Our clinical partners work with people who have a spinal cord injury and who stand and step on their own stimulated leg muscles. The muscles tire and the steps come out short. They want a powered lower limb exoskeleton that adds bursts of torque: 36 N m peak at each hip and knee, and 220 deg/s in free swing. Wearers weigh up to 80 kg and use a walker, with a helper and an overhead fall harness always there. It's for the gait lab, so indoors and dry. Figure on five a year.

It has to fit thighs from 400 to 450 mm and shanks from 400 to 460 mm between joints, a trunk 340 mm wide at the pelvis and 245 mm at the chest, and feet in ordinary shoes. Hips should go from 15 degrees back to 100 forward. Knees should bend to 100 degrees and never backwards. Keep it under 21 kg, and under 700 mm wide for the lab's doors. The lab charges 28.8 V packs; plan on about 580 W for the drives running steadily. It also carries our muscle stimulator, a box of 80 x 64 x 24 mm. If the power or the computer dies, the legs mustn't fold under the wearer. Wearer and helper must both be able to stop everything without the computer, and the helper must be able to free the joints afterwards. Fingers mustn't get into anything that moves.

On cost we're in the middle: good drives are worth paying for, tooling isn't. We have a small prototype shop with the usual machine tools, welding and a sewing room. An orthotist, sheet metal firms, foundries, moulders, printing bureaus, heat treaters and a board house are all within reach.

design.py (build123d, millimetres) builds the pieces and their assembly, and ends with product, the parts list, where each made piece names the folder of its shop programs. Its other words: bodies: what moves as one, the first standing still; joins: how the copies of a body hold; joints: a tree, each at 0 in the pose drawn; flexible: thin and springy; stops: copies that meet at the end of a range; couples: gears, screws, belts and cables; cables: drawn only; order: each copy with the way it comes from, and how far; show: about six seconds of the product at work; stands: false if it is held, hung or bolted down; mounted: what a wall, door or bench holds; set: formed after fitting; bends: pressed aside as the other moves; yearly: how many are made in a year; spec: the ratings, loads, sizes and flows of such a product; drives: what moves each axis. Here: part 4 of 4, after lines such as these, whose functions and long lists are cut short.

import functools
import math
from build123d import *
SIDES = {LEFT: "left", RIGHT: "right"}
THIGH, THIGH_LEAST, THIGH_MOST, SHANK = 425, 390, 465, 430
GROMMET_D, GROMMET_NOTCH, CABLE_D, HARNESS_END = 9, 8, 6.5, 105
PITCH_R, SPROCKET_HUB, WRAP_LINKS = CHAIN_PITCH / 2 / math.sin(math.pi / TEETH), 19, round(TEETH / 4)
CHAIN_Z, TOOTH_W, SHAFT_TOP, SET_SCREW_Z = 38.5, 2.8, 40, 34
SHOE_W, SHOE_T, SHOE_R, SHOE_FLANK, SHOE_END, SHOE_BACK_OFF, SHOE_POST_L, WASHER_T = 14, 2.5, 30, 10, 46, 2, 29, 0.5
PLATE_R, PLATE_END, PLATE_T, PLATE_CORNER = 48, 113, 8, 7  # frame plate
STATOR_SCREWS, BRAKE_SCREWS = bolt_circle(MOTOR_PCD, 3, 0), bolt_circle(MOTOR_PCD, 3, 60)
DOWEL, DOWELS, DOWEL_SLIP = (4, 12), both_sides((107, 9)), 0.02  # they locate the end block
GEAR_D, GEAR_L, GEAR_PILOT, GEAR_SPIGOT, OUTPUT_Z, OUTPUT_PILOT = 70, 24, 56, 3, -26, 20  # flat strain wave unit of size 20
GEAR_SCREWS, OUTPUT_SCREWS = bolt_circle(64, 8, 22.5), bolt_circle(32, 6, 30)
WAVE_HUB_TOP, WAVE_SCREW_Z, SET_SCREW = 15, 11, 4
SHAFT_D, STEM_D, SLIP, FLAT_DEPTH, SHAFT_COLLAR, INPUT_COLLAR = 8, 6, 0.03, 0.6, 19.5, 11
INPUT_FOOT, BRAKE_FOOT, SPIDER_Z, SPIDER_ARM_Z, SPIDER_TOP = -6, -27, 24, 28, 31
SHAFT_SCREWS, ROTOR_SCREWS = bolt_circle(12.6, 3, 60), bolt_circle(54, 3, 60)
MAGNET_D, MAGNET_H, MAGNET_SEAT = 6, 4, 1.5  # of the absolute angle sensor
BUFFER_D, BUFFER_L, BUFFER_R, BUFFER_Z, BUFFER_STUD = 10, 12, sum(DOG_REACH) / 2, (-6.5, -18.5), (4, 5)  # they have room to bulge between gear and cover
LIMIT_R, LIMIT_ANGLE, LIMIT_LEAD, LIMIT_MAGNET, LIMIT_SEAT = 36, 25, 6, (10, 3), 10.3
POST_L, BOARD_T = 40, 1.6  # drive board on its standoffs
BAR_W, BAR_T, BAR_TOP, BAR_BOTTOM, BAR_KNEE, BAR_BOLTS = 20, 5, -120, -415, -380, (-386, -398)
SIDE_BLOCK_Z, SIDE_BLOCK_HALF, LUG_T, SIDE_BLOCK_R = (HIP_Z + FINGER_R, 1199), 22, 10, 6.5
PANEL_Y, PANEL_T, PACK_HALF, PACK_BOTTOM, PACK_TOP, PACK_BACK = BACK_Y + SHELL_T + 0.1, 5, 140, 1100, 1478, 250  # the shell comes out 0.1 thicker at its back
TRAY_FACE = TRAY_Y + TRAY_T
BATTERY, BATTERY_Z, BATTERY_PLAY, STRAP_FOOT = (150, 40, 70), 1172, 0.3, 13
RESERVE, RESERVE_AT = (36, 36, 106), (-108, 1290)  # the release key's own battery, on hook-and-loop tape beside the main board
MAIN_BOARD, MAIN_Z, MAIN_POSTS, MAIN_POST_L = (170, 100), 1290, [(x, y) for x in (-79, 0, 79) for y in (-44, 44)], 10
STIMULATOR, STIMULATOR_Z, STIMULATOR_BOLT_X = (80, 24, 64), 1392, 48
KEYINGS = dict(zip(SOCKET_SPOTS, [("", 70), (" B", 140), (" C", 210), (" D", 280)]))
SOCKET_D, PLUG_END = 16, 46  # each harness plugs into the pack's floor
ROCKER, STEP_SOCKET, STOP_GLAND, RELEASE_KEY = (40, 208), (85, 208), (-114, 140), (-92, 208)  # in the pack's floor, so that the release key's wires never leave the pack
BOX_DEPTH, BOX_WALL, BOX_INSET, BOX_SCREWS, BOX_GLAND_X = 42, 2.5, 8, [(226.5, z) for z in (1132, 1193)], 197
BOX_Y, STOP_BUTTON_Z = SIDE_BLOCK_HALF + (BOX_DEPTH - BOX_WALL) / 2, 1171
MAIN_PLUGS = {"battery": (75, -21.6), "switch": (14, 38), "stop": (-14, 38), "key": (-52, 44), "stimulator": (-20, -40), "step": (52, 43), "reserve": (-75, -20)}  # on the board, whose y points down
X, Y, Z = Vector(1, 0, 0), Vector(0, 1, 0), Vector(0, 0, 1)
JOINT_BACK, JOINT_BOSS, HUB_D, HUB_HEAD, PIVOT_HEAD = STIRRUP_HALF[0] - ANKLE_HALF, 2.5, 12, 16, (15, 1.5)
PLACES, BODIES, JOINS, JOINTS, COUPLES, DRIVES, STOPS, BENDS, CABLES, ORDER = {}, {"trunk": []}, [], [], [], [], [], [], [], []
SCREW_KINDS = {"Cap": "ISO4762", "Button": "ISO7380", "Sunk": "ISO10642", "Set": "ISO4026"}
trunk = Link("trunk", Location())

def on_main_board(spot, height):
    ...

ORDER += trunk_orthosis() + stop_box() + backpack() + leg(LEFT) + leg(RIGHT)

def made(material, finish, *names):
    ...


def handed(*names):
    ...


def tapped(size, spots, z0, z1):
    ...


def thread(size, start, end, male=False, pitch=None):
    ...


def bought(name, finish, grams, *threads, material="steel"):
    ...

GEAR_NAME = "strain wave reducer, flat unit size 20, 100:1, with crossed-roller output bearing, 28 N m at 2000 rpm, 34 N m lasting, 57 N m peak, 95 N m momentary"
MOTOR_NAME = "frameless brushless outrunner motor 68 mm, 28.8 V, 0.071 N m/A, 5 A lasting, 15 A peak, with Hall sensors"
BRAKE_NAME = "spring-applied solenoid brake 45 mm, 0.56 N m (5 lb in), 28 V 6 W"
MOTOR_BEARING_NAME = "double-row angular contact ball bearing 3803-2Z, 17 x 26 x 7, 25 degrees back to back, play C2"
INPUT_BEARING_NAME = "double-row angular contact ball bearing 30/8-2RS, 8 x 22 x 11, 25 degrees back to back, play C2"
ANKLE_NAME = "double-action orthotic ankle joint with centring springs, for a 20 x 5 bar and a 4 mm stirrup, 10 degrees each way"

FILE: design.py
# Electrics
# 28.8 V: battery (8S2P, 5 Ah, with protection board and thermistor; unplugged to charge) -> main board, 30 A fuse -> main relay -> a 10 A fuse for each harness, 5 A lasting and 8.5 A peak.
# Stop circuit: battery -> 2 A fuse -> main switch -> the stop button's first contact -> a MOSFET that its second contact holds on, to ground -> the brakes' rail, the drives'
# precharge, the relay's coil (0.4 s later) and the stimulator's 5 V converter. A gate takes the drives' enable away with it. So either contact stops motors and stimulation and
# closes the brakes without the controller. A short across one contact leaves the other, and any other short in the lead opens the circuit or blows its fuse.
# The controller reads both contacts, and arms the drives only after it has seen both open at the start of a session. If it hangs, its watchdog drops enable and the brakes' rail.
# The brakes' rail, 0.9 A: a chopper gives it the full voltage for 0.1 s whenever a brake is to open, then half, so that an open brake burns 1.6 W.
# Release: battery and reserve battery, each -> its own 2 A fuse -> its own diode -> a MOSFET that the key's first pole turns on -> the key's second pole -> the brakes' rail, and the brake lines of the hips or of the knees.
# No core of the key is fed until it is turned, so no one short opens a brake. It works with the controller off, the stop button down, the main fuse blown or the main battery dead.
# The controller ends a session at a fifth of the charge, which leaves the key an hour.
# 5 V, 0.5 A: main switch -> converter on the main board -> controller and inertial sensor. The hand switch's socket goes to two of the controller's inputs.
# Each harness: 2 x 1.5 mm2 for the supply and six small cores (ground, angle, enable, set value, brake line, brakes' rail). The key's lead has five cores.
# The stop box's lead has four, under a steel braid; it lies against the shell on the pelvic band's upper edge, which keeps a chair off it.
# Each drive board: a servo module (5 A, 15 A peak) feeds the phases and reads the Hall sensors; a MOSFET with flyback diode releases the brake; a magnetic sensor,
# on the board's own 5 V, reads the output arm, and two Hall switches go to the module's limit inputs; a suppressor diode clamps what the motor feeds back once the relay is open.
# Heat: the brakes hold in stance and the motors help in swing, 25 W of loss for a quarter of the time. With brake and board that is 8 W a unit, 10 K on its covers. For use indoors.
INNER_LEADS = [("battery", 6, "red plastic", 0, 16, [((BATTERY[0] / 2, TRAY_FACE + 20, BATTERY_Z + 22), X), ((104, 146, 1230), Z), ((100, 168, 1280), Z + Y / 3), ((88, 178, 1306), Z - X)]),
               ("stop", CABLE_D, "black rubber", 0, 10, [((-BOX_GLAND_X, BOX_Y, SIDE_BLOCK_Z[0] + 10), -Z), ((-BOX_GLAND_X, BOX_Y, SIDE_BLOCK_Z[0] - 22), -Z), ((-186, 82, 1069), Y + X / 3), ((-170, 105, 1068), X + Y),
                                                         ((-152, 122, 1064),), ((-131, 133, 1058), X + Y / 2), ((*STOP_GLAND, PACK_BOTTOM - 22), Z), ((*STOP_GLAND, PACK_BOTTOM + 12), Z),
                                                         ((-104, 180, 1165), Z + X / 2), ((-56, 188, 1196), X + Z / 2), ((-22, 184, 1226), Z - Y / 2)]),
               ("key", 4, "blue plastic", 0, 8, [((*RELEASE_KEY, PACK_BOTTOM + 30), Z), ((-66, 202, 1190), Z), ((-52, 180, 1234), Z - Y)]),
               ("reserve", 3, "red plastic", 0, 8, [((RESERVE_AT[0], TRAY_FACE + RESERVE[1], 1310), Y), ((-92, 174, 1310), X)]),
               *(("switch", 1.8, "white plastic", s, 8, [((ROCKER[0] + 3 * s, ROCKER[1], PACK_BOTTOM + 17), Z), ((18 + s, 176, 1230), Z - Y)]) for s in SIDES),
               ("step", 3, "grey plastic", 0, 8, [((*STEP_SOCKET, PACK_BOTTOM + 14), Z), ((56, 186, 1215), Z - Y)]),
               ("stimulator", 3, "grey plastic", 0, 8, [((-20, TRAY_FACE + 16, STIMULATOR_Z - STIMULATOR[2] / 2), -Z), ((-20, 148, 1348), Y), ((-20, 159, 1339), -Z)])]

product = {
    "name": "Motor-assisted hip-knee exoskeleton",
    "yearly": 5,
    "pieces": {
        **made("aluminium 6061-T6", "aluminium", "Frame plate", "Gear cap", "Rotor spider", "Stop post", "Hip block", "Knee block", "Cuff collar", "Femoral sleeve", "Shank upright", "Pelvic band", *handed("Side block")),
        **made("aluminium 7075-T6", "aluminium", "Output arm"),
        **made("aluminium 5052-H32", "aluminium", "Battery strap", "Battery hoop"),
        **made("aluminium 5052-H32", "black paint", "Tray"),
        **made("stainless steel 303", "stainless steel", "Input shaft", "Brake shaft", "Rotor shaft"),
        **made("stainless steel 304", "stainless steel", "Femoral tube", "Lateral bar", "Medial bar"),
        **made("stainless steel 420", "stainless steel", "Stirrup"),
        **made("acetal (POM)", "white plastic", "Chain shoe"),
        **made("PA12", "#232325 plastic", "Inner cover", "Shutter", *handed("Outer cover")),
        **made("PA12", "yellow plastic", "Stop box"),
        **made("PP", "#e6e4e0 plastic", *handed("Calf shell", "Foot shell")),
        **made("ABS", "#e6e4de plastic", *handed("Side shell")),
        **made("ABS", "#1c1c1e plastic", "Back shell", "Thigh cuff"),
        **made("foam", "black foam", "Side liner", "Back pad", "Cuff pad"),
        **made("fabric", "black fabric", "Backpack", "Pack panel", *handed("Shoulder strap", "Shoulder webbing", "Front wrap", "Rear wrap")),
        **made("fabric", "white fabric", "Chest strap", "Pelvic strap", "Pelvic flap", *handed("Calf strap", "Shin strap", "Instep strap")),
        **made("FR4", "green plastic", "Drive board", "Main board"),
        "Gear case": bought(GEAR_NAME, "steel", 360, *tapped(3, GEAR_SCREWS, 0, -10)),
        "Gear output": bought(GEAR_NAME, "blackened steel", 190, *tapped(5, OUTPUT_SCREWS, OUTPUT_Z, OUTPUT_Z + 10)),
        "Wave generator": bought(GEAR_NAME, "steel", 100, thread(SET_SCREW, (-8, 0, WAVE_SCREW_Z), (-SHAFT_D / 2, 0, WAVE_SCREW_Z))),
        "Stator": bought(MOTOR_NAME, "copper", 170, *tapped(3, STATOR_SCREWS, PLATE_T, PLATE_T + 8)),
        "Rotor": bought(MOTOR_NAME, "steel", 120, *tapped(3, ROTOR_SCREWS, SPIDER_ARM_Z, SPIDER_ARM_Z - 3.2)),
        "Servo module": bought("programmable servo controller module for brushless motors, 10 to 50 V, 5 A lasting, 15 A peak, with two limit inputs", "dark green plastic", 12, material="FR4"),
        "Brake body": bought(BRAKE_NAME, "zinc steel", 200),
        "Brake disc": bought(BRAKE_NAME, "brass", 15),
        "Motor sprocket": bought("sprocket ANSI 25, 15 teeth, bore 6", "blackened steel", 25, thread(SET_SCREW, (SPROCKET_HUB / 2, 0, SET_SCREW_Z), (STEM_D / 2, 0, SET_SCREW_Z))),
        "Gear sprocket": bought("sprocket ANSI 25, 15 teeth, bore 8", "blackened steel", 25, thread(SET_SCREW, (-SPROCKET_HUB / 2, 0, SET_SCREW_Z), (-SHAFT_D / 2, 0, SET_SCREW_Z))),
        "Chain": bought("roller chain ANSI 25, 38 links with connecting link", "steel", 33),
        "Motor bearing outer": bought(MOTOR_BEARING_NAME, "steel", 7), "Motor bearing inner": bought(MOTOR_BEARING_NAME, "steel", 4),
        "Input bearing outer": bought(INPUT_BEARING_NAME, "steel", 14), "Input bearing inner": bought(INPUT_BEARING_NAME, "steel", 6),  # its seals keep the gear's grease in
        "Cap seal": {"bought": "ORING 53x1.5", "material": "rubber NBR"},
        "Sensor magnet": {"bought": f"MAGNET {MAGNET_D}x{MAGNET_H}"},  # magnetised across its diameter
        "Limit magnet": {"bought": f"MAGNET {LIMIT_MAGNET[0]}x{LIMIT_MAGNET[1]}"},
        **{name: bought(f"hexagon spacer M3 x {length}, male and female", "aluminium", grams, thread(3, (0, 0, 0), (0, 0, 6), True), *tapped(3, [(0, 0)], -length, 8 - length), material="aluminium")
           for name, length, grams in (("Board post", POST_L, 3), ("Shoe post", SHOE_POST_L, 2))},
        "Buffer": bought("polyurethane buffer 10 x 12, 95 Shore A, with stud M4 x 5", "black rubber", 2, thread(BUFFER_STUD[0], (0, 0, 0), (0, 0, -BUFFER_STUD[1]), True), material="TPU"),
        "Grommet": bought("slit rubber grommet for a 9 mm hole and 6.5 mm cable", "black rubber", 0.3, material="rubber"),
        "Cable tie": {**bought("cable tie 2.5 x 100", "black plastic", 0.2, material="PA6"), "flexible": True},
        "Retaining ring": {**bought("plain retaining ring for a 22 mm bore", "blackened steel", 1, material="spring steel"), "flexible": True},
        "Spacer": bought("round spacer 10 x 5 for M5", "aluminium", 0.8, material="aluminium"),
        "Ankle joint body": bought(ANKLE_NAME, "stainless steel", 85, *(thread(5, (0, 0, z + SHANK), (JOINT_BACK, 0, z + SHANK)) for z in BAR_BOLTS)),
        "Ankle joint hub": bought(ANKLE_NAME, "stainless steel", 11, thread(5, (JOINT_BACK + 0.2, 0, 0), (JOINT_BACK + 11, 0, 0))),
        "Pivot screw": bought("flat-headed pivot screw M5 x 9 of the ankle joint", "stainless steel", 3, thread(5, (0, 0, 0), (0, 0, -9), True)),
        "Countersunk rivet": {**bought("countersunk solid rivet 4 x 10, set flush", "stainless steel", 1, material="stainless steel 304"), "set": True},
        "Shank knob": bought("star knob 34 mm with stud M6 x 18", "dark grey plastic", 18, thread(6, (0, 0, 0), (0, 0, -18), True), material="PA6"),
        "Length knob": bought("star knob 20 mm with stud M5 x 11", "black plastic", 7, thread(5, (0, 0, 0), (0, 0, -11), True), material="PA6"),
        "Buckle": bought("loop with riveting tab for 60 mm webbing", "blackened steel", 18),
        "Strap loop": bought("loop with riveting tab for 38 mm webbing", "stainless steel", 12, material="stainless steel 304"),
        "Hook tab": bought("sew-on hook tape, 50 x 28", "white fabric", 0.6, material="fabric"),
        "Hook tape": bought("self-adhesive hook tape, 70 x 50", "white fabric", 2, material="fabric"),
        "Hook strip": bought("sew-on hook tape, 150 x 50", "white fabric", 3, material="fabric"),
        "Shoulder buckle": bought("sew-on side-release buckle with ladder adjuster, for 25 mm webbing", "black plastic", 11, material="acetal (POM)"),
        "Zip": bought("nylon zip no. 8, 950 mm", "black fabric", 25, material="fabric"),
        "Battery": bought("lithium-ion battery pack 8S2P 28.8 V 5 Ah, 35 A, with protection board and thermistor", "blue plastic", 800, material="PVC"),
        "Reserve battery": bought("lithium primary battery pack of ten CR123A cells in series, 30 V 1.5 Ah, with lead", "blue plastic", 180, material="PVC"),
        "Stimulator": bought("muscle stimulator module 5 V with serial input", "light grey plastic", 140, material="ABS"),
        "Stop button": bought("latching emergency stop button 22 mm, two normally closed contacts, 48 V 3 A", "red plastic", 45, thread(22, (0, 0, 0), (0, 0, -14), True, 1), material="PA6"),
        "Stop button nut": bought("lock nut M22 x 1 of the stop button", "black plastic", 3, thread(22, (0, 0, 0), (0, 0, 6), False, 1), material="PA6"),
        "Release key": bought("key switch 16 mm, two poles, on-off-on with spring return to off, 48 V 2 A", "chrome", 22, thread(16, (0, 0, 0), (0, 0, -12), True, 1), material="zinc"),
        "Release key nut": bought("lock nut M16 x 1 of the key switch", "chrome", 3, thread(16, (0, 0, 0), (0, 0, 3), False, 1), material="brass"),
        **{"Harness socket" + ending: bought(f"circular panel socket M16, 2 poles of 13 A and 6 of 2 A, keyed at {angle} degrees", "black plastic", 8,
                                             *(thread(SOCKET_D, (0, 0, a), (0, 0, b), True, 1) for a, b in ((0, -9), (2, 9))), material="PA6") for ending, angle in KEYINGS.values()},
        "Harness socket nut": bought("lock nut M16 x 1 of the circular socket", "black plastic", 1, thread(SOCKET_D, (0, 0, 0), (0, 0, 3), False, 1), material="PA6"),
        **{"Harness plug" + ending: bought(f"circular cable plug M16, 2 poles of 13 A and 6 of 2 A, keyed at {angle} degrees", "black plastic", 12,
                                           thread(SOCKET_D, (0, 0, 2.5), (0, 0, 9), False, 1), material="PA6") for ending, angle in KEYINGS.values()},
        "Step socket": bought("locking panel socket 12 mm, 3 poles", "chrome", 7, thread(12, (0, 0, 0), (0, 0, -9), True, 1), material="brass"),
        "Step socket nut": bought("lock nut M12 x 1 of the panel socket", "chrome", 2, thread(12, (0, 0, 0), (0, 0, 3), False, 1), material="brass"),
        "Main switch": {"bought": "SWITCH rocker"},
        "Cable gland": {"bought": "GLAND M12", "finish": "black plastic"},
        "Gland nut": {"bought": "ISO4035 M12x1.5"},
        "Dowel": {"bought": f"ISO2338 {DOWEL[0]}x{DOWEL[1]}"},
        "Washer M3": {"bought": "ISO7089 M3"},
        "Insert M3": {"bought": "INSERT M3x5"},
        "Standoff M3": {"bought": f"STANDOFF M3x{MAIN_POST_L}"},
        "Clinch nut M4": {"bought": "CLINCH M4"},
        "Clinch nut M5": {"bought": "CLINCH M5"},
        **{f"Rivet 4x{grip}": {"bought": f"RIVET 4x{grip}"} for grip in (6, 7.8, 8, 11.4)},
        **{f"Rivet 4x{grip}": {**bought(f"countersunk solid copper rivet 4 x 10, set on a grip of {grip}", "nickel", 1.3, material="copper"), "set": True} for grip in (5, 5.4)},
        **{name: {"bought": f"{SCREW_KINDS[name.split()[0]]} {name.split()[2]}"} for name in PLACES if " screw " in name},  # all in metal but the clamps' are set with threadlocker
    },
    "bodies": BODIES,
    "joins": JOINS,
    "joints": JOINTS,
    "stops": STOPS,
    "couples": COUPLES,
    "drives": DRIVES,
    "bends": BENDS,
    "cables": CABLES + [{"d": d, "finish": finish, "through": [*(trunk.via(*point) for point in way), trunk.via(Vector(on_main_board(MAIN_PLUGS[socket], height)) + X * pin, -Y)]}
                        for socket, d, finish, pin, height, way in INNER_LEADS],
    "order": ORDER,
    "show": [{"move": {"left hip": 30, "left knee": 46, "right hip": -19, "right knee": -13}, "seconds": 0.9},
             {"move": {"left hip": 26, "left knee": -9, "right hip": -24, "right knee": 14, "left ankle": -13, "right ankle": 8}, "seconds": 0.6},
             {"move": {"left hip": -12, "left knee": -6, "right hip": 23, "right knee": 39, "left ankle": 0, "right ankle": 0}, "seconds": 0.9},
             {"move": {"left hip": -17, "left knee": 21, "right hip": 19, "right knee": -16, "left ankle": 3, "right ankle": -8}, "seconds": 0.6},
             {"move": {"left hip": 85, "left knee": 66, "right hip": 78, "right knee": 59, "left ankle": 0, "right ankle": 0}, "seconds": 1.5},
             {"move": {"left hip": 0, "left knee": 0, "right hip": 0, "right knee": 0}, "seconds": 1.5}],
    "stands": False,
    "mounted": ["Pelvic band-1"],
    "spec": {"grams": 17000,
             "volts": 28.8, "watts": 580, "loads": [{"joint": drive["joint"], "newton_metres": drive["peak"]} for drive in DRIVES]},
}
